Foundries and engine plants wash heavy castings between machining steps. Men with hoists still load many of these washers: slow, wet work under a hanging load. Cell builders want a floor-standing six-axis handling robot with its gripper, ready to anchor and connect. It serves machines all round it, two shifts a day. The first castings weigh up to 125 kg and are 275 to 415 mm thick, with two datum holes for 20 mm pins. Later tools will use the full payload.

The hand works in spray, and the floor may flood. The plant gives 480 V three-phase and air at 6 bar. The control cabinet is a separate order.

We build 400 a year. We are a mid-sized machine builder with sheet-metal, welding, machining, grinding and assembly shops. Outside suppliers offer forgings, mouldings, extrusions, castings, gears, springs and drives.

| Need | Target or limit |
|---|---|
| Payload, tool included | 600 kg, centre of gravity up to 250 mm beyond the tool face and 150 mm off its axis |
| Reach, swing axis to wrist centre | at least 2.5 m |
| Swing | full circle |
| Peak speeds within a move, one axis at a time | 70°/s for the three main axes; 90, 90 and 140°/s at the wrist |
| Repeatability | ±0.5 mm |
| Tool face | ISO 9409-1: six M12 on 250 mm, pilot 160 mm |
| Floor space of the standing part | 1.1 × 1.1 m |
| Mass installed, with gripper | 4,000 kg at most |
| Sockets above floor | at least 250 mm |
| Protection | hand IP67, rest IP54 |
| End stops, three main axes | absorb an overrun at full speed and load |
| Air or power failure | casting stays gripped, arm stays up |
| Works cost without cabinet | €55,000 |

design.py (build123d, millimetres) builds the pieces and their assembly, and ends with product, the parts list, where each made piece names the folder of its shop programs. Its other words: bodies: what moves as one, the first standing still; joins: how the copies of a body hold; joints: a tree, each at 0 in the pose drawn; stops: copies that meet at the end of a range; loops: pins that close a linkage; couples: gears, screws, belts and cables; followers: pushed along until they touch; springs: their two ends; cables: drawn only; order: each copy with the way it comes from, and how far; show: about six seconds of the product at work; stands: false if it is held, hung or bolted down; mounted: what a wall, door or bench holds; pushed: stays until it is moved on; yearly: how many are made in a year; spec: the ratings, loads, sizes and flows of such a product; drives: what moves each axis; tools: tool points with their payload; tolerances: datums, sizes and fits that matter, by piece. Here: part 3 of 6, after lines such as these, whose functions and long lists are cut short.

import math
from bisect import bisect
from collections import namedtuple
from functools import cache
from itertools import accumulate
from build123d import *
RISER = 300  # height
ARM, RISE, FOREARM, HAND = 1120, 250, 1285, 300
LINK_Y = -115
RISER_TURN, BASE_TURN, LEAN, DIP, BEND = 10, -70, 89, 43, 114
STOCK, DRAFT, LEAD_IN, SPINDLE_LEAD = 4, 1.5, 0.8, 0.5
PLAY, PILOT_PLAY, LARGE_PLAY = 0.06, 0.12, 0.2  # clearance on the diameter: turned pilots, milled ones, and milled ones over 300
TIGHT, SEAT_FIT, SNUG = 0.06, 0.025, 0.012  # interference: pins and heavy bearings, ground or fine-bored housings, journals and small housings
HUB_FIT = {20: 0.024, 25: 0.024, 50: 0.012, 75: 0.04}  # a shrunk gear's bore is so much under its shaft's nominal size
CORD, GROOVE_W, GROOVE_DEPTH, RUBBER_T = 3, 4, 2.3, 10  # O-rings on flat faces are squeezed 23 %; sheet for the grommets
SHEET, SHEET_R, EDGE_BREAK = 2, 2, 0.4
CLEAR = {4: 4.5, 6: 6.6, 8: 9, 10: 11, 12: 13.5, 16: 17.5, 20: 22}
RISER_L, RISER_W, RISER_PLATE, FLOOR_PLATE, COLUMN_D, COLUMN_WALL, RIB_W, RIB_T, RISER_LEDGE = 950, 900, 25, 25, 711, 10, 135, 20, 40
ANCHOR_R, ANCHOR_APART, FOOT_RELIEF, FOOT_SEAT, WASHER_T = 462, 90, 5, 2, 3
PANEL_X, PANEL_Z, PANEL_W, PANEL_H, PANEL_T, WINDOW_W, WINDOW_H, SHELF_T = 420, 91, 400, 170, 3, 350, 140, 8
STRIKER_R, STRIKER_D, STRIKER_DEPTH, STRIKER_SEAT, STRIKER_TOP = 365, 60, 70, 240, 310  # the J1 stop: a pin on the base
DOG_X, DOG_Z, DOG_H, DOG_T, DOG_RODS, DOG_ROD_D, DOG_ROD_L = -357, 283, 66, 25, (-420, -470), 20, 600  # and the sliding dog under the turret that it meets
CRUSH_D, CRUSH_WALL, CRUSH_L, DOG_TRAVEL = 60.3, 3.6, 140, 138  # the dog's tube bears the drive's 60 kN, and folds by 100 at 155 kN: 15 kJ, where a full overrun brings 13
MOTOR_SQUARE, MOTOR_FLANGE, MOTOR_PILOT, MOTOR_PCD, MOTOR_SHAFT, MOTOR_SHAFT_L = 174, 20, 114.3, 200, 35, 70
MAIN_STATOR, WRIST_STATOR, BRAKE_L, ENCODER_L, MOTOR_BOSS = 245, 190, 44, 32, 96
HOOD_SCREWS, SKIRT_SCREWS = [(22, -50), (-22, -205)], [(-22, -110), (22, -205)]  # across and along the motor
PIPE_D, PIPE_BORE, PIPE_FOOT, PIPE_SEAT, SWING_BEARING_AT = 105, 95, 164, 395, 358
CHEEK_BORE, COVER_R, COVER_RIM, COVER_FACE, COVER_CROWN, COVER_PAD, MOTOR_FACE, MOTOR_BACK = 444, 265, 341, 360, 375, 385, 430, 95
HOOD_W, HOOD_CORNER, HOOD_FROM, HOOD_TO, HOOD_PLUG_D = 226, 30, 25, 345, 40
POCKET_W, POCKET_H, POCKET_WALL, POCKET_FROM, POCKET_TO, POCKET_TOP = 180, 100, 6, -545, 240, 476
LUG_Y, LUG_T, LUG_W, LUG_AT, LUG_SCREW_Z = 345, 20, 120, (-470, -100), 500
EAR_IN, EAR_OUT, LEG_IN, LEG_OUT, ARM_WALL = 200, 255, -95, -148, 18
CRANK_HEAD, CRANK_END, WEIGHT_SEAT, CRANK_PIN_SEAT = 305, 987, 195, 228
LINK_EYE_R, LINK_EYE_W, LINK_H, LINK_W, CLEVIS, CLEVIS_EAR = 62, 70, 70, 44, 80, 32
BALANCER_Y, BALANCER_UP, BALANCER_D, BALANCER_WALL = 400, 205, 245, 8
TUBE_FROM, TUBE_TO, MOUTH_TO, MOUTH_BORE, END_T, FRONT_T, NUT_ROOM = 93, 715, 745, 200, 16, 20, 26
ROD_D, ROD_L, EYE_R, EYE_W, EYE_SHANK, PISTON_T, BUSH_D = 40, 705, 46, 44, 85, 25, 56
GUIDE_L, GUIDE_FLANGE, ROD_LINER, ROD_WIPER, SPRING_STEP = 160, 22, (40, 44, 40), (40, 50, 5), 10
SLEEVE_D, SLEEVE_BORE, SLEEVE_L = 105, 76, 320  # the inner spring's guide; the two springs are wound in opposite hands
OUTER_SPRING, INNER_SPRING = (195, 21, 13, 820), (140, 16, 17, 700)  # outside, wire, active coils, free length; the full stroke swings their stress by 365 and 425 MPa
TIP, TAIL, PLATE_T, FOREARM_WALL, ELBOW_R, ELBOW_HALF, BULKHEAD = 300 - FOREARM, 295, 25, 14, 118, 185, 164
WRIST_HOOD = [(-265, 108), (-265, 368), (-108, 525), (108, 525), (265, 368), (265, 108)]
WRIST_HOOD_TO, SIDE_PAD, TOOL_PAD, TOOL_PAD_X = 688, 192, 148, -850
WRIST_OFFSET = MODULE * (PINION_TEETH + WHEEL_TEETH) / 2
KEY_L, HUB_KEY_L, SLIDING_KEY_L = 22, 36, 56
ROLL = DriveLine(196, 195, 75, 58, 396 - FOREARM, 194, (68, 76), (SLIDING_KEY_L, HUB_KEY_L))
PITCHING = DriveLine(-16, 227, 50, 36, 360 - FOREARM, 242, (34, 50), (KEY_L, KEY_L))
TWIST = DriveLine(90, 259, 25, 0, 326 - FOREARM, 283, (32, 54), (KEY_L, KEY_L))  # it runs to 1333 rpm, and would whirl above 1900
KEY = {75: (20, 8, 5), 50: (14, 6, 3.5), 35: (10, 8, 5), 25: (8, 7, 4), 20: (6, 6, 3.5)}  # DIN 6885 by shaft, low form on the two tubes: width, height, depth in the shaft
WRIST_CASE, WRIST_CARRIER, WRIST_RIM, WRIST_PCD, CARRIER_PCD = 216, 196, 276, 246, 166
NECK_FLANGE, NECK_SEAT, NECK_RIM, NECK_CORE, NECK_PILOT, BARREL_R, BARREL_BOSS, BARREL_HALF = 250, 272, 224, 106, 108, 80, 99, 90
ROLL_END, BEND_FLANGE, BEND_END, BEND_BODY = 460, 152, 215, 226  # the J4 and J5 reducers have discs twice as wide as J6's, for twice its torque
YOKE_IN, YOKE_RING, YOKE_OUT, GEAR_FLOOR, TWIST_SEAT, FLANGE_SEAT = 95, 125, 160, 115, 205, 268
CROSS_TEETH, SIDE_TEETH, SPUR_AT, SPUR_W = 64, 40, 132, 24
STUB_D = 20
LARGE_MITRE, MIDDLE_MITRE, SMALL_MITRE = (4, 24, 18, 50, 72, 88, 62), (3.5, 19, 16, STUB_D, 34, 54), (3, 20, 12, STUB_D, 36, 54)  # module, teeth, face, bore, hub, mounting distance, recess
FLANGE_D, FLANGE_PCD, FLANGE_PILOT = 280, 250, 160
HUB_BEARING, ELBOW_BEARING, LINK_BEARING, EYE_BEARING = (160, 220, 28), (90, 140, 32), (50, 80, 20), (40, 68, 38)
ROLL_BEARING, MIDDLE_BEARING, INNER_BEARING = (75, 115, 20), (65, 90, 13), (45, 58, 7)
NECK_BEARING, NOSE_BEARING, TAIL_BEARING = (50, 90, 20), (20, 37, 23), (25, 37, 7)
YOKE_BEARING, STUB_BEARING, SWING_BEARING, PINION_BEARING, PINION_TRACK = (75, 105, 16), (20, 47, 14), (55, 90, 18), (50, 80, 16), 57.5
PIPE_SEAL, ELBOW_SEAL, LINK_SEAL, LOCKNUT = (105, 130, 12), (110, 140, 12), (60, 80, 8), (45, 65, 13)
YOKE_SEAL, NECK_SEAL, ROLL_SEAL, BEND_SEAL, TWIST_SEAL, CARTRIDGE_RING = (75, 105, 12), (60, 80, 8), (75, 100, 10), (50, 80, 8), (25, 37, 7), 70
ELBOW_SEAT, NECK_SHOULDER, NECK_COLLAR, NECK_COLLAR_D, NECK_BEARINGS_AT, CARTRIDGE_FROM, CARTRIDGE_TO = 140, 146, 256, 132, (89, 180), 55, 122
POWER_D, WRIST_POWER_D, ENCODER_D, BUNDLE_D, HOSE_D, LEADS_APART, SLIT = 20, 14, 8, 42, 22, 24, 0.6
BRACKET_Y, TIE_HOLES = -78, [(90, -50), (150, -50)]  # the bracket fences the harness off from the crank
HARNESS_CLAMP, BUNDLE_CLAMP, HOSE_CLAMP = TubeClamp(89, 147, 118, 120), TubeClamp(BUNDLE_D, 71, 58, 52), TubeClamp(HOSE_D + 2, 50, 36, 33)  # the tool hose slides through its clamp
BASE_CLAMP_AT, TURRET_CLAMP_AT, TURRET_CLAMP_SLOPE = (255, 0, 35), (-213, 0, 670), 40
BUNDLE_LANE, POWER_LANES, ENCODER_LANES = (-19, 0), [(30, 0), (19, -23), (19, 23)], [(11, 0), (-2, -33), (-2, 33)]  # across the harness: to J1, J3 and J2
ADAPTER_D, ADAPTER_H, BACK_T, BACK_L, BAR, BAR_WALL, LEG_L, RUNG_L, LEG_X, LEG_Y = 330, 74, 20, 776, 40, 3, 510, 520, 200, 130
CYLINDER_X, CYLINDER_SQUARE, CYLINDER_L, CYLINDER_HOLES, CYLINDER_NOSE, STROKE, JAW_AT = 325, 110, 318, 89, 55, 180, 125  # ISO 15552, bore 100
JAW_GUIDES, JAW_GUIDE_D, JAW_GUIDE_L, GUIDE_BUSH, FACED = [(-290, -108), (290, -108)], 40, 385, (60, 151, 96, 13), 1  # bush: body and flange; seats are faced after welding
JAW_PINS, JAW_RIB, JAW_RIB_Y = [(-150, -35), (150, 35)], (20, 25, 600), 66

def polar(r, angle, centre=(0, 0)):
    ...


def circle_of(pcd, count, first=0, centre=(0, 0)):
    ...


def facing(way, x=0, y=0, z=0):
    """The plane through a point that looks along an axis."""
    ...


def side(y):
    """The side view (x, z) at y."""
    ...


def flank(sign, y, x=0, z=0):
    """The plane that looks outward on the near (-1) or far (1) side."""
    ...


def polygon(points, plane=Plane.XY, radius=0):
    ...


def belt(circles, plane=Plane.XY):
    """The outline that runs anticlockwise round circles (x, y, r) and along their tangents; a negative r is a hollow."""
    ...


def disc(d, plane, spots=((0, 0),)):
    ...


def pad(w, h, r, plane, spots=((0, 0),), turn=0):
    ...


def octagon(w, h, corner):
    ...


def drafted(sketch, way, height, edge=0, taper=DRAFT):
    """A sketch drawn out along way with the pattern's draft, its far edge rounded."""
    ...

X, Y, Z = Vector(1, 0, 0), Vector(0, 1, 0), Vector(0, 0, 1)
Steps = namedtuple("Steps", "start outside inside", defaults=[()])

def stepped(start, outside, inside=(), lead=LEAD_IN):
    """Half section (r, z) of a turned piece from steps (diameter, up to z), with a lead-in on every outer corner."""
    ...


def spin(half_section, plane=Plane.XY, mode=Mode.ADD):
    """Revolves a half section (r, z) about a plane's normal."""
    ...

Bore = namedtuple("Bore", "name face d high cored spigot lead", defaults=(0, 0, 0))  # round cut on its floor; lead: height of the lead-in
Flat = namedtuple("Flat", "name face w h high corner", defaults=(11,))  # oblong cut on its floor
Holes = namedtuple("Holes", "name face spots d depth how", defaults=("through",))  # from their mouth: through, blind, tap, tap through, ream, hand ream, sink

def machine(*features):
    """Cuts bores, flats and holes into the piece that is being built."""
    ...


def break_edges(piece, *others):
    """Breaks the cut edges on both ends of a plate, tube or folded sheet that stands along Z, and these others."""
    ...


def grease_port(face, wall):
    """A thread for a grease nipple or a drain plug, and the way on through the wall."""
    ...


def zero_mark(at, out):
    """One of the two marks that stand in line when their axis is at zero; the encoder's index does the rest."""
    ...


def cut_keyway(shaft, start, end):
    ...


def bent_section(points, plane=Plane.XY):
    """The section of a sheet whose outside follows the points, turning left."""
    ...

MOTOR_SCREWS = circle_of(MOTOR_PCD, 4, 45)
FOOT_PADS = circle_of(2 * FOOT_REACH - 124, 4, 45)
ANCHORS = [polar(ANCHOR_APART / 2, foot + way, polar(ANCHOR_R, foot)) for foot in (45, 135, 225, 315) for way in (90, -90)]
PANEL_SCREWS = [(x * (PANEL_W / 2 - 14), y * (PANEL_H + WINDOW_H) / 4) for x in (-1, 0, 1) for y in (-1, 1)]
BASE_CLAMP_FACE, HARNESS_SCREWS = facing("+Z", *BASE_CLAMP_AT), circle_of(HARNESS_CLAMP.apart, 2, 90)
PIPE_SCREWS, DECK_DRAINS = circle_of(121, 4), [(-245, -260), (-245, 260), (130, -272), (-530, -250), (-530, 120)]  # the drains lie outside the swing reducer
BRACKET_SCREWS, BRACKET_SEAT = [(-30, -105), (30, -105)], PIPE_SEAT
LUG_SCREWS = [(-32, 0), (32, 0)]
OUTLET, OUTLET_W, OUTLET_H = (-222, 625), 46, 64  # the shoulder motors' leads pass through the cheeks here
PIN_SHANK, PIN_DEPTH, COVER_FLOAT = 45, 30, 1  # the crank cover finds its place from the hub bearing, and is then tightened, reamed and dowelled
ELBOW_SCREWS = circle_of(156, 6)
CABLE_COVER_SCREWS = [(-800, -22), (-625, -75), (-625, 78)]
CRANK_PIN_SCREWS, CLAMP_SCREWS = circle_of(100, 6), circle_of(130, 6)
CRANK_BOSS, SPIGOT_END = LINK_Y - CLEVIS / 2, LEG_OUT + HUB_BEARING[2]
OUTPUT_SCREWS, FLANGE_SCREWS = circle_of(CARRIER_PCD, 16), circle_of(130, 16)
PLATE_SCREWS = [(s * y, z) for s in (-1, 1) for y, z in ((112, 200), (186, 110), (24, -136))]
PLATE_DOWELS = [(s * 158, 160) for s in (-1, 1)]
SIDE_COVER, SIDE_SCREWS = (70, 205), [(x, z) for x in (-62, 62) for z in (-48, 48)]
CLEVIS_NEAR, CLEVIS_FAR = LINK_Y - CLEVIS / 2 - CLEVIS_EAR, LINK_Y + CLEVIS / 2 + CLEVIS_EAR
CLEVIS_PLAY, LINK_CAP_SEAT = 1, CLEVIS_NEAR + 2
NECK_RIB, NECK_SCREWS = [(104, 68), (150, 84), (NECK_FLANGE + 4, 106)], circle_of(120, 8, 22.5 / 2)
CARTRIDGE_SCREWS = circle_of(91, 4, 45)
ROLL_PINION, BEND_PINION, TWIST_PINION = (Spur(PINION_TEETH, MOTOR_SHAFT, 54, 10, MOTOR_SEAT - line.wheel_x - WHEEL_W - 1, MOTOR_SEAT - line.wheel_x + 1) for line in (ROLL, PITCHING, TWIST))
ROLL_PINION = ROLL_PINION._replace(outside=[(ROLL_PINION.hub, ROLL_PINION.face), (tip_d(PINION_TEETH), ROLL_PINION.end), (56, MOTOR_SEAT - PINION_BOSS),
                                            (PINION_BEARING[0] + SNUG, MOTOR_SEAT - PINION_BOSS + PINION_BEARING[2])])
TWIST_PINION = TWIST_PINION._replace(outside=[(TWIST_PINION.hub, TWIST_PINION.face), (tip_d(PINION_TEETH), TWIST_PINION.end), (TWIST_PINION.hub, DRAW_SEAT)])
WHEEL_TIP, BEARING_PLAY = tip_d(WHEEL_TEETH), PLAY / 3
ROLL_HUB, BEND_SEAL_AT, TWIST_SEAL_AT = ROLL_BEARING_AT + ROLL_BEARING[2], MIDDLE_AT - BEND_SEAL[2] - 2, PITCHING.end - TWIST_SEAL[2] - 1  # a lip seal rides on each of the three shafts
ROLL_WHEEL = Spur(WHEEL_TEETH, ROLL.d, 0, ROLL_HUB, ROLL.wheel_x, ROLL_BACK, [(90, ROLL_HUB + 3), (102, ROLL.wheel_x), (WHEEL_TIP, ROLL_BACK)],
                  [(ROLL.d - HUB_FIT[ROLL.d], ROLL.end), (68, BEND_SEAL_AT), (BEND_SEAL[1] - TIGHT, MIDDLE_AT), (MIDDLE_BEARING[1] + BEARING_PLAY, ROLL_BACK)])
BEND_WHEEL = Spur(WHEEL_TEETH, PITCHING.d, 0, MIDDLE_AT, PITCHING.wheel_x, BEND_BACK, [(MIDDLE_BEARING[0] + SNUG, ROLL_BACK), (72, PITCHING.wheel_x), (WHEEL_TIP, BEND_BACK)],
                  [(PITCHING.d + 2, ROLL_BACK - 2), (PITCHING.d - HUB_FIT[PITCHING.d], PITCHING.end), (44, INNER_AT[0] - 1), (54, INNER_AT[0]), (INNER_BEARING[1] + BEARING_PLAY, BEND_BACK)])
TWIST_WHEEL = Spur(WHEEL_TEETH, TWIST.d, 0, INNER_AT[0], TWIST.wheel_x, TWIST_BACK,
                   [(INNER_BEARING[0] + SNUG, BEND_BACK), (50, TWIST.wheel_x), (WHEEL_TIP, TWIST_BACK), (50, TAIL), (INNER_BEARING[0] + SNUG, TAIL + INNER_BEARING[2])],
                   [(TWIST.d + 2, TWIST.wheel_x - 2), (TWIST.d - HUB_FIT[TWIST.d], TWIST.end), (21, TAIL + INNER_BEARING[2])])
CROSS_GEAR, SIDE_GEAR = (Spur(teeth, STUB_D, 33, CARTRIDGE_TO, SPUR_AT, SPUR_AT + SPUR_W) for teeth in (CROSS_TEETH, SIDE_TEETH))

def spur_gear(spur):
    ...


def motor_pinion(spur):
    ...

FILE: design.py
def make_roll_pinion():
    return motor_pinion(ROLL_PINION)


def make_bend_pinion():
    return motor_pinion(BEND_PINION)


def make_twist_pinion():
    return motor_pinion(TWIST_PINION)


def make_roll_wheel():
    return spur_gear(ROLL_WHEEL)


def make_bend_wheel():
    return spur_gear(BEND_WHEEL)


def make_twist_wheel():
    return spur_gear(TWIST_WHEEL)


def make_cross_gear():
    return spur_gear(CROSS_GEAR)


def make_side_gear():
    return spur_gear(SIDE_GEAR)


PIPE_TOP, COLLAR_SEAT, COLLAR_L = PIPE_SEAT + 8, PIPE_BORE + 4, 12
CABLE_PIPE = stepped(PIPE_FOOT, [(PIPE_D, PIPE_SEAT), (134, PIPE_TOP)], [(COLLAR_SEAT, PIPE_FOOT + COLLAR_L), (PIPE_BORE, PIPE_TOP - COLLAR_L), (COLLAR_SEAT, PIPE_TOP)])
PIPE_HOLES = Holes("screw holes", facing("+Z", z=PIPE_TOP), PIPE_SCREWS, CLEAR[6], 8)


def make_cable_pipe():
    with BuildPart() as pipe:
        spin(CABLE_PIPE)
        machine(PIPE_HOLES)
    return pipe.part


PIPE_COLLAR = [(COLLAR_SEAT / 2 + out, z) for out, z in ((-3, -COLLAR_L), (-0.5, -COLLAR_L), (0.045, 1 - COLLAR_L), (0.045, 0), (2.5, 0), (2.5, 6), (1, 6), (-1.2, 4.5), (-2.5, 2), (-3, -1))]


def make_pipe_collar():
    with BuildPart() as collar:  # a bell mouth at each end keeps the harness off the steel
        spin(PIPE_COLLAR)
    return collar.part


STRIKER = stepped(STRIKER_SEAT - STRIKER_DEPTH, [(STRIKER_D + TIGHT, STRIKER_TOP)])


def make_striker():
    with BuildPart() as pin:
        spin(STRIKER)
    return pin.part


def make_crush_tube():
    with BuildPart() as tube:
        spin(stepped(0, [(CRUSH_D, CRUSH_L)], [(CRUSH_D - 2 * CRUSH_WALL, CRUSH_L)], 0))
    return tube.part


def make_dog_rod():
    with BuildPart() as rod:
        extrude(disc(DOG_ROD_D, Plane.XY), DOG_ROD_L)
    return rod.part


CLAMP_RING = stepped(SPIGOT_END, [(184, SPIGOT_END + 12)], [(104, SPIGOT_END + 12)])
CLAMP_THREADS = Holes("threads", facing("+Z", z=SPIGOT_END + 12), CLAMP_SCREWS, 8, 12, "tap through")


def make_clamp_ring():
    with BuildPart() as ring:
        spin(CLAMP_RING)
        machine(CLAMP_THREADS)
    return ring.part


EYE_FROM, EYE_TO, COLLAR_D = BALANCER_Y - EYE_BEARING[2] / 2, BALANCER_Y + EYE_BEARING[2] / 2, 52
CAP_THREAD = Holes("cap thread", facing("+Z", z=EYE_TO), [(0, 0)], 10, 20, "tap")
# The elbow pin slides into its cone, and two jacking screws draw it out again when its shim is changed
ELBOW_PIN = stepped(ELBOW_SEAT, [(ELBOW_BEARING[0] - PLAY / 2, ELBOW_SEAT + ELBOW_BEARING[2] + 1), (ELBOW_SEAL[0] - PLAY, EAR_OUT), (190, EAR_OUT + 17), (70, EYE_FROM - 5), (COLLAR_D, EYE_FROM), (EYE_BEARING[0] - PLAY / 2, EYE_TO)])
ELBOW_PIN_HOLES = Holes("screw holes", facing("+Z", z=EAR_OUT + 7), ELBOW_SCREWS, CLEAR[10], 7)
ELBOW_PIN_CUTS = [Holes("counterbores", facing("+Z", z=EAR_OUT + 17), ELBOW_SCREWS, 18, 10, "sink"), ELBOW_PIN_HOLES,
                  Holes("jacking threads", facing("+Z", z=EAR_OUT + 17), circle_of(156, 2, 90), 10, 17, "tap through")]
PIN_PORT = grease_port(facing("-X", -35, 0, EAR_OUT + 32), 28)
PIN_GREASE_WAY = Holes("grease way", facing("-Z", z=ELBOW_SEAT), [(0, 0)], 18, EAR_OUT + 38 - ELBOW_SEAT)


def make_elbow_pin():
    with BuildPart() as pin:
        spin(ELBOW_PIN)
        machine(*ELBOW_PIN_CUTS, CAP_THREAD, PIN_GREASE_WAY, *PIN_PORT)
    return pin.part


BALANCER_PIN = stepped(COVER_CROWN - PIN_DEPTH, [(PIN_SHANK + TIGHT, COVER_CROWN), (COLLAR_D, EYE_FROM), (EYE_BEARING[0] - PLAY / 2, EYE_TO)])
SHANK_THREAD = Holes("shank thread", facing("-Z", z=COVER_CROWN - PIN_DEPTH), [(0, 0)], 12, 19, "tap")


def make_balancer_pin():
    with BuildPart() as pin:
        spin(BALANCER_PIN)
        machine(CAP_THREAD, SHANK_THREAD)
    return pin.part


CAP_T = 9
PIN_CAP = [(5.5, 0), (COLLAR_D / 2, 0), (COLLAR_D / 2, 4), (33, 4), (33, CAP_T - 1), (32, CAP_T), (11.2, CAP_T), (5.5, CAP_T - 5.7)]  # countersunk for ISO 10642 M10


def make_pin_cap():
    with BuildPart() as cap:
        spin(PIN_CAP)
    return cap.part


NUT_SEAT, LINK_PIN_D = -LINK_Y - CLEVIS / 2, LINK_BEARING[0] - PLAY / 2
CRANK_PIN = stepped(NUT_SEAT - 15, [(LOCKNUT[0], NUT_SEAT + 6), (LINK_PIN_D, CRANK_PIN_SEAT), (130, CRANK_PIN_SEAT + 12)], lead=1)
CRANK_PIN_THREAD = {"male": True, "d": LOCKNUT[0], "pitch": 1.5, "from": [0, 0, NUT_SEAT - 15], "to": [0, 0, NUT_SEAT + 3]}  # for a KMK9 locknut
CRANK_PIN_HOLES = Holes("screw holes", facing("+Z", z=CRANK_PIN_SEAT + 12), CRANK_PIN_SCREWS, CLEAR[8], 12)


def make_crank_pin():
    with BuildPart() as pin:
        spin(CRANK_PIN)
        machine(CRANK_PIN_HOLES)
    return pin.part


# The cap's screw draws the link pin's shoulder, both sleeves and both cones against the near ear; the pin's head floats in the far one
LINK_CAP_SPIGOT = 5
LINK_PIN = stepped(LINK_CAP_SEAT + LINK_CAP_SPIGOT + 1, [(LINK_PIN_D, LINK_Y + CLEVIS / 2), (LINK_SEAL[0] - PLAY / 2, CLEVIS_FAR)])
LINK_PIN_THREAD = Holes("cap thread", facing("-Z", z=LINK_CAP_SEAT + LINK_CAP_SPIGOT + 1), [(0, 0)], 10, 23, "tap")
LINK_CAP = [(5.5, -LINK_CAP_SPIGOT), (24, -LINK_CAP_SPIGOT), (24.8, LEAD_IN - LINK_CAP_SPIGOT), (24.8, 0), (33, 0), *PIN_CAP[4:]]


def make_link_pin():
    with BuildPart() as pin:
        spin(LINK_PIN)
        machine(LINK_PIN_THREAD)
    return pin.part


def make_link_cap():
    with BuildPart() as cap:
        spin(LINK_CAP)
    return cap.part


SEAL_SLEEVE = stepped(5 + LINK_BEARING[2], [(LINK_SEAL[0], CLEVIS / 2)], [(LINK_BEARING[0] + PLAY / 2, CLEVIS / 2)])


def make_seal_sleeve():
    with BuildPart() as sleeve:
        spin(SEAL_SLEEVE)
    return sleeve.part

BEARING_SPACER = stepped(-5, [(LINK_SEAL[0], 5)], [(LINK_BEARING[0] + 0.2, 5)])  # faced to suit its pair of bearings, whose preload it sets


def make_bearing_spacer():
    with BuildPart() as spacer:
        spin(BEARING_SPACER)
    return spacer.part


STUB_COLLAR = (CARTRIDGE_FROM + STUB_BEARING[2], CARTRIDGE_TO - STUB_BEARING[2])
CARTRIDGE = Steps(CARTRIDGE_FROM, [(YOKE_BEARING[0] + SNUG, GEAR_FLOOR), (104, CARTRIDGE_TO)],
                  [(STUB_BEARING[1] - SNUG, STUB_COLLAR[0]), (41, STUB_COLLAR[1]), (STUB_BEARING[1] - SNUG, CARTRIDGE_TO)])  # the yoke's seal runs on it
CARTRIDGE_GROOVE = Bore("O-ring groove", facing("+Z", z=YOKE_IN + 8), YOKE_BEARING[0] + 1, GROOVE_W, spigot=YOKE_BEARING[0] - 2 * GROOVE_DEPTH)
CARTRIDGE_HOLES = Holes("screw holes", facing("+Z", z=CARTRIDGE_TO), CARTRIDGE_SCREWS, CLEAR[6], CARTRIDGE_TO - GEAR_FLOOR)


def make_cartridge():
    with BuildPart() as cartridge:
        spin(stepped(*CARTRIDGE))
        machine(CARTRIDGE_GROOVE, CARTRIDGE_HOLES)
    return cartridge.part


def key_seat(shaft, z, length=KEY_L):
    width, _, sunk = KEY[shaft]
    return Flat("key seat", facing("+X", shaft / 2 - sunk, 0, z), width, length, sunk + 0.5, width / 2 - 0.01)


STUB_FROM, STUB_TO = 24, SPUR_AT + SPUR_W + 2
STUB_SHAFT = Steps(STUB_FROM, [(STUB_D + SNUG, STUB_COLLAR[0]), (26, STUB_COLLAR[1]), (STUB_D + SNUG, STUB_TO)])
STUB_KEYS = [key_seat(STUB_D, 41), key_seat(STUB_D, SPUR_AT + 10)]


def make_stub_shaft():
    with BuildPart() as shaft:
        spin(stepped(*STUB_SHAFT, SPINDLE_LEAD))
        machine(*STUB_KEYS)
    return shaft.part


# The driving mitre gears of J5 and J6 sit on two short spindles in a cartridge that is screwed into the wrist's neck. Each gear's thrust goes through a shim, which sets its mesh,
# into the bearing right behind it and on to a shoulder. Each spindle runs in a lip seal. Their keyed tails slide into couplings on the long shafts, which carry torque only
NECK_END, NECK_FRONT, NECK_REAR, NOSE_AT = NECK_COLLAR + 8, *(at + NECK_BEARING[2] for at in NECK_BEARINGS_AT), MIDDLE_MITRE[5] + 1
BEND_TAIL, TWIST_TAIL = NECK_REAR + SLIDING_KEY_L + 6, NECK_REAR + 2 * (SLIDING_KEY_L + 6)
NECK_SEAL_AT, TAIL_SEAL_AT = NECK_BEARINGS_AT[1] - NECK_SEAL[2] - 2, BEND_TAIL - TWIST_SEAL[2]
TAIL_AT = TAIL_SEAL_AT - 1 - TAIL_BEARING[2]
NECK_CARTRIDGE = Steps(NECK_BEARINGS_AT[0], [(NECK_CORE - 4, NECK_SHOULDER + 2), (NECK_PILOT - BEARING_PLAY, NECK_COLLAR), (NECK_COLLAR_D, NECK_END)],
                       [(NECK_BEARING[1] - SNUG, NECK_FRONT), (76, NECK_SEAL_AT), (NECK_SEAL[1] - TIGHT, NECK_BEARINGS_AT[1]), (NECK_BEARING[1] - SNUG, NECK_REAR), (92, NECK_END)])
NECK_HOLES = Holes("screw holes", facing("+Z", z=NECK_END), NECK_SCREWS, CLEAR[6], NECK_END - NECK_COLLAR)
BEND_SPINDLE = Steps(44, [(PITCHING.d + SNUG, NECK_FRONT), (62, NECK_SEAL_AT - 4), (NECK_SEAL[0] - BEARING_PLAY, NECK_BEARINGS_AT[1]), (PITCHING.d + SNUG, NECK_REAR),
                          (PITCHING.d - BEARING_PLAY, BEND_TAIL)], [(NOSE_BEARING[1] - SNUG, NOSE_AT + NOSE_BEARING[2]), (33, TAIL_AT), (TAIL_BEARING[1] - SNUG, BEND_TAIL)])
TWIST_SPINDLE = Steps(STUB_FROM, [(STUB_D + SNUG, NOSE_AT + NOSE_BEARING[2]), (28, TAIL_AT), (TWIST.d + SNUG, TAIL_AT + TAIL_BEARING[2]), (TWIST.d - BEARING_PLAY, TWIST_TAIL)])
BEND_SPINDLE_KEYS = [key_seat(PITCHING.d, 66), key_seat(PITCHING.d, (NECK_REAR + BEND_TAIL) / 2, SLIDING_KEY_L)]
TWIST_SPINDLE_KEYS = [STUB_KEYS[0], key_seat(TWIST.d, (BEND_TAIL + TWIST_TAIL) / 2, SLIDING_KEY_L)]


def coupling_steps(line, start, tail, outside):
    end = line.front + FOREARM + line.journals[0] - 2
    return Steps(start + 2, [(outside, end)], [(line.d, tail + 1), (line.d - 4, line.front + FOREARM), (line.d - HUB_FIT[line.d], end)])


BEND_COUPLING, TWIST_COUPLING = coupling_steps(PITCHING, NECK_REAR, BEND_TAIL, 68), coupling_steps(TWIST, BEND_TAIL, TWIST_TAIL, 40)


def make_neck_cartridge():
    with BuildPart() as cartridge:
        spin(stepped(*NECK_CARTRIDGE))
        machine(NECK_HOLES)
    return cartridge.part


def make_bend_spindle():
    with BuildPart() as shaft:
        spin(stepped(*BEND_SPINDLE, SPINDLE_LEAD))
        machine(*BEND_SPINDLE_KEYS)
    return shaft.part


def make_twist_spindle():
    with BuildPart() as shaft:
        spin(stepped(*TWIST_SPINDLE, SPINDLE_LEAD))
        machine(*TWIST_SPINDLE_KEYS)
    return shaft.part


def coupling(line, steps):
    with BuildPart() as sleeve:
        spin(stepped(*steps))
        cut_keyway(line.d, steps.start, steps.inside[-1][1])
    return sleeve.part


def make_bend_coupling():
    return coupling(PITCHING, BEND_COUPLING)


def make_twist_coupling():
    return coupling(TWIST, TWIST_COUPLING)


def shaft_keys(line):
    return [key_seat(line.d, end + s * (length / 2 + 2), length) for s, end, length in zip((1, -1), (line.front, line.end), line.keys)]


def shaft_journals(line):
    """The ground ends (r, z) of a drive shaft: lead-in and journal, each from its end of the shaft."""
    r = (line.d + SNUG) / 2
    return [[(r - 1, end), (r, end + s), (r, end + s * length)] for s, end, length in zip((1, -1), (line.front, line.end), line.journals)]


def seal_seats(line):
    """The ground seat (diameter, from, to) in the bend shaft's end, for the twist shaft's seal."""
    return [(TWIST_SEAL[1] - 2 * TIGHT, TWIST_SEAL_AT, line.end)] * (line is PITCHING)


def drive_shaft(line):
    """One of the three concentric shafts: drawn stock, ground at its ends only."""
    (front, rear), body = shaft_journals(line), (line.d + 1) / 2
    with BuildPart() as shaft:
        spin([(line.bore / 2, line.front), *front, (body, front[-1][1]), (body, rear[-1][1]), *rear[::-1], (line.bore / 2, line.end)])
        machine(*shaft_keys(line), *(Bore("seal seat", facing("+Z", z=start), d, end - start) for d, start, end in seal_seats(line)))
    return shaft.part


def make_roll_shaft():
    return drive_shaft(ROLL)


def make_bend_shaft():
    return drive_shaft(PITCHING)


def make_twist_shaft():
    return drive_shaft(TWIST)


BEND_COVER_T, BEND_COVER_SCREWS, BEND_WAYS = 10, circle_of(210, 8), circle_of(CARRIER_PCD, 16, BEND)
BEND_COVER = stepped(BEND_END, [(BEND_BODY, BEND_END + BEND_COVER_T)])
BEND_COVER_HOLES = Holes("screw holes", facing("+Z", z=BEND_END + BEND_COVER_T), BEND_COVER_SCREWS, CLEAR[6], BEND_COVER_T)
BEND_DRAIN = grease_port(facing("+Z", *BEND_WAYS[0], BEND_END + BEND_COVER_T), BEND_COVER_T)


def make_bend_cover():
    with BuildPart() as cover:
        spin(BEND_COVER)
        machine(BEND_COVER_HOLES, *BEND_DRAIN)
    return cover.part


TOOL_SCREWS, TOOL_DOWELS = circle_of(FLANGE_PCD, 6), circle_of(FLANGE_PCD, 2, 90)
TOOL_FLANGE = stepped(FLANGE_SEAT - 3, [(FLANGE_D, HAND)], [(WRIST_CARRIER + PLAY, FLANGE_SEAT), (100, HAND - 8), (FLANGE_PILOT, HAND)])
FLANGE_HOLES = Holes("carrier holes", facing("+Z", z=HAND - 21), FLANGE_SCREWS, CLEAR[12], HAND - 21 - FLANGE_SEAT)
FLANGE_MARK = zero_mark((0, -FLANGE_D / 2, FLANGE_SEAT + 6), -Y)
FLANGE_DOWELS = Holes("dowel holes", facing("+Z", z=HAND), TOOL_DOWELS, 12, 12, "ream")
FLANGE_CUTS = [Holes("counterbores", facing("+Z", z=HAND - 8), FLANGE_SCREWS, 20, 13, "sink"), FLANGE_HOLES, FLANGE_DOWELS, Holes("tool threads", facing("+Z", z=HAND), TOOL_SCREWS, 12, 20, "tap")]


def make_tool_flange():
    with BuildPart() as flange:
        spin(TOOL_FLANGE)
        machine(*FLANGE_CUTS, FLANGE_MARK)
    return flange.part


# ================================================================ balancer: Z runs from the upper eye toward the lower
def eye_cuts(z):
    deep = (EYE_W + EYE_BEARING[2]) / 2
    return [*(Bore("eye face", flank(s, EYE_W / 2, 0, z), 2 * EYE_R + 2, STOCK, cored=56) for s in (-1, 1)),
            Bore("lip", facing("+Y", 0, -EYE_W / 2 - 1, z), EYE_BEARING[1] - 4, EYE_W + 1, cored=58),
            Bore("bearing seat", facing("+Y", 0, -EYE_BEARING[2] / 2, z), EYE_BEARING[1] - SEAT_FIT, deep, cored=58, lead=deep)]


def eye_half(outline):
    """Half of a cast eye and its shank, from the parting."""
    with BuildPart() as half:
        add(drafted(belt(outline, side(0)), Y, EYE_W / 2 - 1, 2))
        add(drafted(disc(2 * EYE_R - 8, side(0)), Y, EYE_W / 2 + STOCK))
        spin([(0, 0), (30, 0), (31, 30), (0, 30)], facing("+Y"), Mode.SUBTRACT)
    return half.part


BALANCER_END_CUTS = [*eye_cuts(0), Bore("tube seat", facing("+Z", z=TUBE_FROM), BALANCER_D + 30, STOCK, spigot=BALANCER_D - 2 * BALANCER_WALL - 1, lead=STOCK),
                     Bore("room for the piston's nut", facing("+Z", z=TUBE_FROM + STOCK - NUT_ROOM), 44, NUT_ROOM)]
JACK_THREADS = Holes("jacking threads", facing("-Z", z=TUBE_FROM - END_T), circle_of(160, 2), 12, END_T + STOCK, "tap through")  # two M12 x 80 push the piston out and hold it


@cache
def cast_balancer_end():
    with BuildPart() as end:
        corner, root = EYE_R - 18, TUBE_FROM - END_T + 4
        add(eye_half([(-corner, -corner, 18), (corner, -corner, 18), (50, root, 4), (-50, root, 4)]))
        mirror(about=Plane.XZ)
        add(drafted(disc(BALANCER_D, Plane.XY.offset(TUBE_FROM + STOCK)), -Z, END_T + STOCK, 8))
        add(drafted(disc(96, Plane.XY.offset(TUBE_FROM - END_T)), -Z, 18, taper=40))
    return end.part


def make_balancer_end():
    with BuildPart() as end:
        add(cast_balancer_end())
        machine(*BALANCER_END_CUTS, JACK_THREADS)
    return end.part


ROD_EYE_CUTS = [*eye_cuts(0), Flat("rod seat", facing("-Z", z=-EYE_SHANK), 76, 60, STOCK), Holes("stud thread", facing("-Z", z=-EYE_SHANK), [(0, 0)], 20, 34, "tap")]


@cache
def cast_rod_eye():
    with BuildPart() as eye:
        add(eye_half([(0, 0, EYE_R), (-41, -44, -12), (-25, -EYE_SHANK, STOCK), (25, -EYE_SHANK, STOCK), (41, -44, -12)]))
        mirror(about=Plane.XZ)
    return eye.part


def make_rod_eye():
    with BuildPart() as eye:
        add(cast_rod_eye())
        machine(*ROD_EYE_CUTS)
    return eye.part


def make_balancer_tube():
    with BuildPart() as tube:
        with BuildSketch(Plane.XY.offset(TUBE_FROM)):
            Circle(BALANCER_D / 2)
            Circle(BALANCER_D / 2 - BALANCER_WALL, mode=Mode.SUBTRACT)
        extrude(amount=TUBE_TO - TUBE_FROM)
        break_edges(tube)
    return tube.part


FRONT_SCREWS, BUSH_SCREWS, SPRING_SEAT, FRONT_FACE = circle_of(220, 6, 15), circle_of(72, 4, 45), MOUTH_TO - 5, MOUTH_TO + FRONT_T
MOUTH_RING = stepped(TUBE_TO - 5, [(BALANCER_D - 2 * BALANCER_WALL - 1, TUBE_TO), (BALANCER_D, MOUTH_TO)], [(MOUTH_BORE, MOUTH_TO)])
MOUTH_THREADS = Holes("front plate threads", facing("+Z", z=MOUTH_TO), FRONT_SCREWS, 10, 23, "tap")


def make_mouth_ring():
    with BuildPart() as ring:
        spin(MOUTH_RING)
        machine(MOUTH_THREADS)
    return ring.part


OUTER_SPIGOT, INNER_SPIGOT = (outside - 2 * wire - 2 for outside, wire, *_ in (OUTER_SPRING, INNER_SPRING))  # each spring is centred at both ends
FRONT_PLATE = stepped(SPRING_SEAT - 2 * SPRING_STEP, [(INNER_SPIGOT, SPRING_SEAT - SPRING_STEP), (OUTER_SPIGOT, SPRING_SEAT), (MOUTH_BORE - 0.2, MOUTH_TO), (BALANCER_D, FRONT_FACE)], [(BUSH_D, FRONT_FACE)])
FRONT_HOLES = Holes("screw holes", facing("+Z", z=FRONT_FACE - 10), FRONT_SCREWS, CLEAR[10], 10)
FRONT_PLATE_CUTS = [Holes("counterbores", facing("+Z", z=FRONT_FACE), FRONT_SCREWS, 18, 10, "sink"), FRONT_HOLES, Holes("bush threads", facing("+Z", z=FRONT_FACE), BUSH_SCREWS, 6, 15, "tap")]


def make_front_plate():
    with BuildPart() as plate:
        spin(FRONT_PLATE)
        machine(*FRONT_PLATE_CUTS)
    return plate.part


BUSH_FROM, BUSH_TO = FRONT_FACE - GUIDE_L, FRONT_FACE + GUIDE_FLANGE
LINERS_AT, WIPER_AT = (BUSH_FROM, FRONT_FACE + 4 - ROD_LINER[2]), BUSH_TO - ROD_WIPER[2]  # two liners take the unit's sag at 1 MPa; the nipple feeds the room behind the wiper
ROD_BUSH = stepped(BUSH_FROM, [(BUSH_D - PLAY, FRONT_FACE), (86, BUSH_TO)],
                   [(ROD_LINER[1] - TIGHT, BUSH_FROM + ROD_LINER[2]), (ROD_D + 2, LINERS_AT[1]), (ROD_LINER[1] - TIGHT, WIPER_AT), (ROD_WIPER[1] - TIGHT, BUSH_TO)])
BUSH_HOLES = Holes("screw holes", facing("+Z", z=BUSH_TO), BUSH_SCREWS, CLEAR[6], GUIDE_FLANGE)
BUSH_PORT = grease_port(facing("-X", -43, 0, FRONT_FACE + 10), 22)


def make_rod_bush():
    with BuildPart() as bush:
        spin(ROD_BUSH)
        machine(BUSH_HOLES, *BUSH_PORT)
    return bush.part


PISTON = stepped(-PISTON_T, [(MOUTH_BORE - 2, 0), (OUTER_SPIGOT, SPRING_STEP), (SLEEVE_BORE - 0.5, 2 * SPRING_STEP)], [(CLEAR[20], 0), (ROD_D + 0.1, 2 * SPRING_STEP)])
SLEEVE_SCREWS = circle_of(90, 4)
PISTON_HOLES = Holes("screw holes", facing("-Z", z=7 - PISTON_T), SLEEVE_SCREWS, CLEAR[6], PISTON_T - 7 + SPRING_STEP)
PISTON_CUTS = [Holes("counterbores", facing("-Z", z=-PISTON_T), SLEEVE_SCREWS, 11, 7, "sink"), PISTON_HOLES]
# The sleeve keeps the inner spring straight to 1.5, where the outer one is 6.5 away; at full lean it leaves 50 of its length free
SPRING_GUIDE = [(SLEEVE_BORE / 2, 0), (SLEEVE_D / 2 - 1, 0), (SLEEVE_D / 2, 1), (SLEEVE_D / 2, SLEEVE_L - 30), (SLEEVE_D / 2 - 5, SLEEVE_L), (SLEEVE_BORE / 2, SLEEVE_L)]
SLEEVE_THREADS = Holes("threads", facing("-Z"), SLEEVE_SCREWS, 6, 20, "tap")


def make_piston():
    with BuildPart() as piston:
        spin(PISTON)
        machine(*PISTON_CUTS)
    return piston.part


def make_spring_guide():
    with BuildPart() as sleeve:
        spin(SPRING_GUIDE)
        machine(SLEEVE_THREADS)
    return sleeve.part


ROD_THREADS = [Holes("stud thread", face, [(0, 0)], 20, 36, "tap") for face in (facing("-Z"), facing("+Z", z=ROD_L))]


def make_balancer_rod():
    with BuildPart() as rod:
        extrude(disc(ROD_D, Plane.XY), ROD_L)
        machine(*ROD_THREADS)
    return rod.part


LIFTING_BOSS = stepped(0, [(26, 26)], lead=1.5)
LIFTING_THREAD = Holes("eyebolt thread", facing("+Z", z=26), [(0, 0)], 10, 14, "tap")


def make_lifting_boss():
    with BuildPart() as boss:
        spin(LIFTING_BOSS)
        machine(LIFTING_THREAD)
    return boss.part


def eye_distance(lean):
    return math.dist(polar(ARM, 90 + lean), (0, BALANCER_UP))


ROD_END = eye_distance(LEAN) - EYE_SHANK - ROD_L
OUTER_FITTED, INNER_FITTED = SPRING_SEAT - ROD_END, SPRING_SEAT - ROD_END - 2 * SPRING_STEP


def spring(fitted, outside, wire, *_):
    with BuildPart() as coil:
        spin(stepped(0, [(outside, fitted)], [(outside - 2 * wire, fitted)], 0))
    return coil.part


def make_outer_spring():
    return spring(OUTER_FITTED, *OUTER_SPRING)


def make_inner_spring():
    return spring(INNER_FITTED, *INNER_SPRING)


# ================================================================ plate, tube and sheet
def make_floor_plate():
    with BuildPart() as plate:
        with BuildSketch():
            RectangleRounded(RISER_W, RISER_W, 20)
            with PolarLocations(COLUMN_D / 2 + 50, 12, BASE_TURN - RISER_TURN):  # for M20 floor anchors
                Circle(13, mode=Mode.SUBTRACT)
            Circle(COLUMN_D / 2 - 60, mode=Mode.SUBTRACT)
        extrude(amount=FLOOR_PLATE)
        break_edges(plate)
    return plate.part


RISER_FACE = RISER_PLATE - FOOT_SEAT
COLUMN_H = RISER - RISER_FACE - FLOOR_PLATE


def make_riser_column():
    with BuildPart() as column:
        spin(stepped(0, [(COLUMN_D, COLUMN_H)], [(COLUMN_D - 2 * COLUMN_WALL, COLUMN_H)], 0))
    return column.part


def make_riser_rib():
    with BuildPart() as rib:  # one under each foot of the base, its corners cut back for the column's welds
        extrude(polygon([(15, 0), (RIB_W, 0), (RIB_W, COLUMN_H), (15, COLUMN_H), (0, COLUMN_H - 15), (0, 15)]), RIB_T, dir=Z)
        break_edges(rib)
    return rib.part


UNDER_BASE = Plane((0, 0, RISER_FACE), polar(1, BASE_TURN - RISER_TURN))  # the four seats are faced, drilled and reamed after welding
RISER_SEATS = [Bore("foot seat", facing("+Z", *UNDER_BASE.from_local_coords(at)), 190, FOOT_SEAT) for at in FOOT_PADS]
RISER_HOLES = Holes("base screw holes", UNDER_BASE, ANCHORS, CLEAR[20], RISER_FACE)
RISER_DOWELS = Holes("dowel holes", UNDER_BASE, FOOT_PADS[::2], 20, 16, "hand ream")


def riser_top_blank():
    with BuildSketch() as blank:
        RectangleRounded(RISER_L, RISER_W, 12)
        Circle(COLUMN_D / 2 - RISER_LEDGE, mode=Mode.SUBTRACT)
    return blank.sketch


def make_riser_top():
    with BuildPart() as plate:
        extrude(riser_top_blank(), RISER_PLATE)
        break_edges(plate)
        machine(*RISER_SEATS, RISER_HOLES, RISER_DOWELS)
    return plate.part


def make_stop_dog():
    """One on each end of the crush tube. The striker pushes them along their rods, so that J1 makes a full turn and stops two degrees past either end."""
    with BuildPart() as dog:
        with BuildSketch():
            with Locations((DOG_H / 2, 0)):
                RectangleRounded(DOG_H / 2 + DOG_X - DOG_RODS[1] + 28, DOG_H, 8, align=(Align.MAX, Align.CENTER))
            with Locations(*((x - DOG_X, 0) for x in DOG_RODS)):
                Circle(DOG_ROD_D / 2 + 0.5, mode=Mode.SUBTRACT)
        extrude(amount=DOG_T)
    return dog.part


def box_tube(w, h, wall, length):
    with BuildPart() as tube:
        with BuildSketch():
            RectangleRounded(w, h, 2 * wall)
            RectangleRounded(w - 2 * wall, h - 2 * wall, wall, mode=Mode.SUBTRACT)
        extrude(amount=length)
        break_edges(tube)
    return tube.part


def make_fork_pocket():
    return box_tube(POCKET_W, POCKET_H, POCKET_WALL, POCKET_TO - POCKET_FROM)


def make_pocket_lug():
    with BuildPart() as lug:
        with BuildSketch():
            with Locations((0, -42)):
                RectangleRounded(LUG_W, 144, 16)
            with Locations(*LUG_SCREWS):
                Circle(9, mode=Mode.SUBTRACT)
        extrude(amount=LUG_T)
        break_edges(lug)
    return lug.part


PANEL_PLACES = MAIN_SOCKET, WRIST_SOCKET, SIGNAL_SOCKET, BATTERY_AT = (-95, 42), (-95, -42), (95, 42), (95, -42)  # 27 between two sockets' levers
EARTH_AT, SOCKET_SCREWS = (-135, 0), [(x, y) for x in (-65, 65) for y in (-16, 16)]  # size 24 housings: a cut-out of 112 x 36, M4 on 130 x 32
LOCK_WASHER_T = 0.7  # the earth joint's serrated washer, pressed flat
PANEL_HOLES = [(x + u, y + v) for x, y in PANEL_PLACES for u, v in SOCKET_SCREWS]


def make_connector_panel():
    with BuildPart() as panel:
        with BuildSketch():
            RectangleRounded(PANEL_W, PANEL_H, 10)
            with Locations(EARTH_AT, *PANEL_SCREWS):
                Circle(CLEAR[6] / 2, mode=Mode.SUBTRACT)
            with Locations(*PANEL_HOLES):
                Circle(CLEAR[4] / 2, mode=Mode.SUBTRACT)
            with Locations(MAIN_SOCKET, WRIST_SOCKET, SIGNAL_SOCKET):
                RectangleRounded(112, 36, 2, mode=Mode.SUBTRACT)
            with Locations(BATTERY_AT):
                Circle(8, mode=Mode.SUBTRACT)
        extrude(amount=PANEL_T)
        break_edges(panel)
    return panel.part


SHELF_THREADS = Holes("clamp threads", facing("+Z", z=SHELF_T), HARNESS_SCREWS, 6, SHELF_T, "tap through")


def clamp_shelf_blank():
    with BuildSketch() as blank:
        Rectangle(36, HARNESS_CLAMP.length)
        Rectangle(PANEL_X - BASE_CLAMP_AT[0], 48, align=(Align.MIN, Align.CENTER))
        fillet(blank.vertices().filter_by_position(Axis.X, -20, 20), 6)
    return blank.sketch


def make_clamp_shelf():
    """Welded to the panel, so that the harness's lower clamp comes out through the window with it."""
    with BuildPart() as shelf:
        extrude(clamp_shelf_blank(), SHELF_T)
        machine(SHELF_THREADS)
    return shelf.part


def grommet(outline, holes):
    """Each hole (diameter, place) is slit to the rim, so that it opens round a lead that has its plugs on."""
    with BuildPart() as rubber:
        with BuildSketch():
            add(outline)
            for d, (x, y) in holes:
                with Locations(Pos(x, y) * Rot(0, 0, math.degrees(math.atan2(y, x)))):
                    Circle(d / 2, mode=Mode.SUBTRACT)
                    Rectangle(60, SLIT, align=(Align.MIN, Align.CENTER), mode=Mode.SUBTRACT)
        extrude(amount=RUBBER_T)
    return rubber.part


def make_harness_grommet():
    """Three in each harness clamp, which squeezes them onto the leads."""
    return grommet(disc(HARNESS_CLAMP.d + 3, Plane.XY), [(d, lane) for d, lanes in ((BUNDLE_D, [BUNDLE_LANE]), (POWER_D, POWER_LANES), (ENCODER_D, ENCODER_LANES)) for lane in lanes])


def make_cheek_grommet():
    return grommet(pad(OUTLET_W + 3, OUTLET_H + 3, 11.5, Plane.XY), [(POWER_D, (0, LEADS_APART / 2)), (ENCODER_D, (0, -LEADS_APART / 2))])


WRIST_MOTORS = [polar(WRIST_OFFSET, line.motor_at) for line in (ROLL, PITCHING, TWIST)]
WRIST_HOOD_HALF, WRIST_HOOD_SCREWS = WRIST_HOOD[-1][0] - SHEET, (-100, 80)
PLATE_HOLES = Holes("screw holes", facing("+Z", z=PLATE_T), PLATE_SCREWS, CLEAR[12], PLATE_T)
MOTOR_PLATE_FITS = [
    *[Bore("motor pilot", facing("+Z", *spot, -0.5), MOTOR_PILOT + PILOT_PLAY, PLATE_T + 0.5, cored=104, lead=PLATE_T + 0.5) for spot in WRIST_MOTORS],
    Holes("dowel holes", facing("-Z"), [(x, -y) for x, y in PLATE_DOWELS], 12, 13, "ream"),
    Bore("bearing seat", facing("-Z", z=INNER_BEARING[2] + 0.2), INNER_BEARING[1] + BEARING_PLAY, INNER_BEARING[2] + 0.2, lead=INNER_BEARING[2] + 0.2),
    Bore("relief", facing("-Z", z=INNER_BEARING[2] + 2), 54, 1.8),
]
ELBOW_PORT = grease_port(facing("+Z", 0, -108, PLATE_T), PLATE_T)  # low at the back; the grease rises through all three meshes to the outlet, high at the front
MOTOR_PLATE_HOLES = [
    PLATE_HOLES,
    *ELBOW_PORT,
    *[Holes("motor threads", facing("+Z", *spot, PLATE_T), MOTOR_SCREWS, 12, PLATE_T, "tap through") for spot in WRIST_MOTORS],
    *[Holes("hood threads", facing(way, s * WRIST_HOOD_HALF, 0, PLATE_T / 2), [(y, 0) for y in WRIST_HOOD_SCREWS], 8, 14, "tap") for way, s in (("-X", -1), ("+X", 1))],
]


def motor_plate_blank():
    half = [(150, -153), (WRIST_HOOD_HALF, -138), (WRIST_HOOD_HALF, 114), (105, 271)]
    with BuildSketch() as blank:
        add(polygon(half + [(-x, y) for x, y in half[::-1]], radius=12))
        with Locations(*WRIST_MOTORS):
            Circle(MOTOR_PILOT / 2 - 3, mode=Mode.SUBTRACT)
    return blank.sketch


def make_motor_plate():
    with BuildPart() as plate:
        extrude(motor_plate_blank(), PLATE_T)
        break_edges(plate)
        machine(*MOTOR_PLATE_FITS, *MOTOR_PLATE_HOLES)
    return plate.part


Folded = namedtuple("Folded", "section start end holes plugs", defaults=[()])  # a sheet's outside from start to end along Z; holes and plugs: (flat's number, along it, z)
SHOULDER_HOOD = Folded(octagon(HOOD_W, 2 * (MOTOR_BOSS + SHEET), HOOD_CORNER), -HOOD_TO, -HOOD_FROM, [(3, HOOD_W / 2 - HOOD_CORNER - x, z) for x, z in HOOD_SCREWS],
                       [(3, HOOD_W / 2 - HOOD_CORNER - 15, -250)])
ELBOW_HOOD = Folded(WRIST_HOOD[::-1], TAIL, WRIST_HOOD_TO,
                    [(k, abs(RISE + z - WRIST_HOOD[end][1]), TAIL + PLATE_T / 2) for k, end in ((0, 0), (4, 1)) for z in WRIST_HOOD_SCREWS])
SKIRT, SKIRT_TAIL = MOTOR_BOSS + SHEET, 135
SWING_HOOD = Folded([(SKIRT, -SKIRT_TAIL), *octagon(2 * SKIRT, 2 * SKIRT, 32)[2:7]], -325, -75, [(0, SKIRT_TAIL + y, z) for y, z in SKIRT_SCREWS])
SWING_NOTCH = [(SKIRT_TAIL + 32, -75), (SKIRT_TAIL + 52, -260)]  # beyond this line only a short skirt is left
CABLE_BRACKET = Folded([(-125, 0), (BRACKET_Y, 0), (BRACKET_Y, 175)], -70, 70, [*((0, 125 + y, x) for x, y in BRACKET_SCREWS), *((1, *at) for at in TIE_HOLES)])


def on_sheet(sheet, holes):
    """Where holes lie on the outside of a folded sheet."""
    places = []
    for flat, along, z in holes:
        start, way = Vector(sheet.section[flat]), (Vector(sheet.section[flat + 1]) - Vector(sheet.section[flat])).normalized()
        places.append(Plane(start + way * along + Z * z, way, way.cross(Z)))
    return places


def folded(sheet):
    with BuildPart() as part:
        extrude(bent_section(sheet.section, Plane.XY.offset(sheet.start)), sheet.end - sheet.start, dir=Z)
        free = [edge for edge in part.edges().filter_by(Axis.Z) for tip in (sheet.section[0], sheet.section[-1]) if math.dist((edge.center().X, edge.center().Y), tip) < 2 * SHEET]
        break_edges(part, *free)
        for d, holes in ((CLEAR[8], sheet.holes), (HOOD_PLUG_D, sheet.plugs)):
            for place in on_sheet(sheet, holes):
                extrude(disc(d, place), -SHEET, mode=Mode.SUBTRACT)
    return part.part


def flat_sheet(outline, thickness=SHEET, radius=SHEET_R + SHEET, holes=(), d=CLEAR[8]):
    with BuildPart() as sheet:
        extrude(polygon(outline, radius=radius), thickness, dir=Z)
        break_edges(sheet)
        if holes:
            extrude(disc(d, Plane.XY, holes), thickness, mode=Mode.SUBTRACT)
    return sheet.part


def make_shoulder_hood():
    return folded(SHOULDER_HOOD)


def make_shoulder_hood_end():
    return flat_sheet(SHOULDER_HOOD.section)


def make_elbow_hood():
    return folded(ELBOW_HOOD)


def make_elbow_hood_end():
    return flat_sheet(ELBOW_HOOD.section, holes=[(0, 126), (50, 126)], d=12)


def make_swing_hood():
    (y0, z0), (y1, z1) = ((along - SKIRT_TAIL, z) for along, z in SWING_NOTCH)
    with BuildPart() as hood:
        add(folded(SWING_HOOD))
        extrude(polygon([(y0, z0), (y1, z1), (120, z1), (120, z0)], facing("+X")), 120, dir=X, mode=Mode.SUBTRACT)
        extrude(pad(240, z0 - z1, 0, facing("+X"), [(0, (z0 + z1) / 2)]), -120, mode=Mode.SUBTRACT)
    return hood.part


def make_swing_hood_top():
    return flat_sheet([*SWING_HOOD.section, (32 - SKIRT, -SKIRT), (-25, -SKIRT), (-25, -165), (68, -165)])


def make_cable_bracket():
    return folded(CABLE_BRACKET)


def make_arm_plate():
    return flat_sheet([(-860, -15), (-735, -95), (-605, -95), (-605, 100), (-640, 100)], holes=CABLE_COVER_SCREWS)


def make_side_cover():
    return flat_sheet(octagon(150, 122, 10), PANEL_T, holes=SIDE_SCREWS, d=CLEAR[6])


# ================================================================ gripper: Z leaves the tool flange
# The cell builder's tool, for a casting 275 to 415 thick and up to 125 kg
# The jaw's two pins enter the casting's datum holes, and at 6 bar their collars press it onto the rungs with 9.4 kN. Weight and a full stop ask 3 kN across the tool:
# the pins take that in shear, and pass it through the two guide rods, which bend 0.4; the piston rods float by 1. Tipping the casting over a rung would take 1.2 kN m, twice what there is.
ADAPTER_SPIGOT, GRIPPER_SCREWS, GRIPPER_DOWEL = 120, circle_of(FLANGE_PCD, 6, -15), polar(FLANGE_PCD / 2, 25)  # they centre, hold and clock the plate

ADAPTER = stepped(-7, [(FLANGE_PILOT - PLAY, 0), (ADAPTER_D, 16), (FLANGE_D, ADAPTER_H), (ADAPTER_SPIGOT - PLAY, ADAPTER_H + 14)], [(100, ADAPTER_H + 14)])
ADAPTER_TOP = facing("+Z", z=ADAPTER_H)
ADAPTER_CUTS = [Holes("counterbores", ADAPTER_TOP, TOOL_SCREWS, 20, 21, "sink"),
                ADAPTER_HOLES := Holes("screw holes", ADAPTER_TOP.offset(-21), TOOL_SCREWS, CLEAR[12], ADAPTER_H - 21),  # both sets of screws get 70 N m, for the aluminium's sake
                ADAPTER_THREADS := Holes("plate threads", ADAPTER_TOP, GRIPPER_SCREWS, 12, 30, "tap"),
                ADAPTER_DOWEL := Holes("plate dowel hole", ADAPTER_TOP, [GRIPPER_DOWEL], 12, 12, "ream"), Holes("flange dowel hole", facing("-Z", *TOOL_DOWELS[0]), [(0, 0)], 12, 13, "ream")]
BACK_AT = ADAPTER_H - FACED
BACK_FACE = BACK_AT + BACK_T
CYLINDER_SCREWS = [(x * CYLINDER_HOLES / 2, y * CYLINDER_HOLES / 2) for x in (-1, 1) for y in (-1, 1)]
VALVE_AT, VALVE_SCREWS = (220, 0), [(0, -30), (0, 30)]


def make_gripper_adapter():
    with BuildPart() as adapter:
        spin(ADAPTER)
        machine(*ADAPTER_CUTS)
    return adapter.part


BACK_TOP = facing("+Z", z=BACK_T)
GUIDE_SCREWS = circle_of(78, 4, 45)
BACK_SEATS = [Bore("adapter seat", facing("-Z", z=FACED), FLANGE_D + 4, FACED, cored=ADAPTER_SPIGOT - 8),
              Bore("pilot", facing("-Z", z=BACK_T + 0.5), ADAPTER_SPIGOT, BACK_T + 0.5 - FACED, cored=ADAPTER_SPIGOT - 8, lead=BACK_T + 0.5 - FACED),
              *(Flat("cylinder seat", facing("-Z", x, 0, FACED), CYLINDER_SQUARE + 4, CYLINDER_SQUARE + 4, FACED) for x in (-CYLINDER_X, CYLINDER_X)),
              *(Bore("guide seat", facing("-Z", *at, FACED), GUIDE_BUSH[2] + 12, FACED, cored=JAW_GUIDE_D) for at in JAW_GUIDES),
              Holes("dowel hole", facing("-Z", *GRIPPER_DOWEL, FACED), [(0, 0)], 12, 13, "ream")]
BACK_HOLES = [Holes("adapter screw holes", BACK_TOP, GRIPPER_SCREWS, CLEAR[12], BACK_T), Holes("valve holes", facing("+Z", *VALVE_AT, BACK_T), VALVE_SCREWS, CLEAR[8], BACK_T),
              *(Holes("cylinder holes", facing("+Z", x, 0, BACK_T), CYLINDER_SCREWS, CLEAR[10], BACK_T) for x in (-CYLINDER_X, CYLINDER_X)),
              *(Holes("guide threads", facing("+Z", *at, BACK_T), GUIDE_SCREWS, 8, BACK_T - FACED, "tap through") for at in JAW_GUIDES)]
JAW_GUIDE_HOLES = Holes("guide screw holes", BACK_TOP, JAW_GUIDES, CLEAR[16], BACK_T)
JAW_PIN_THREADS = Holes("pin threads", BACK_TOP, JAW_PINS, 16, BACK_T, "tap through")
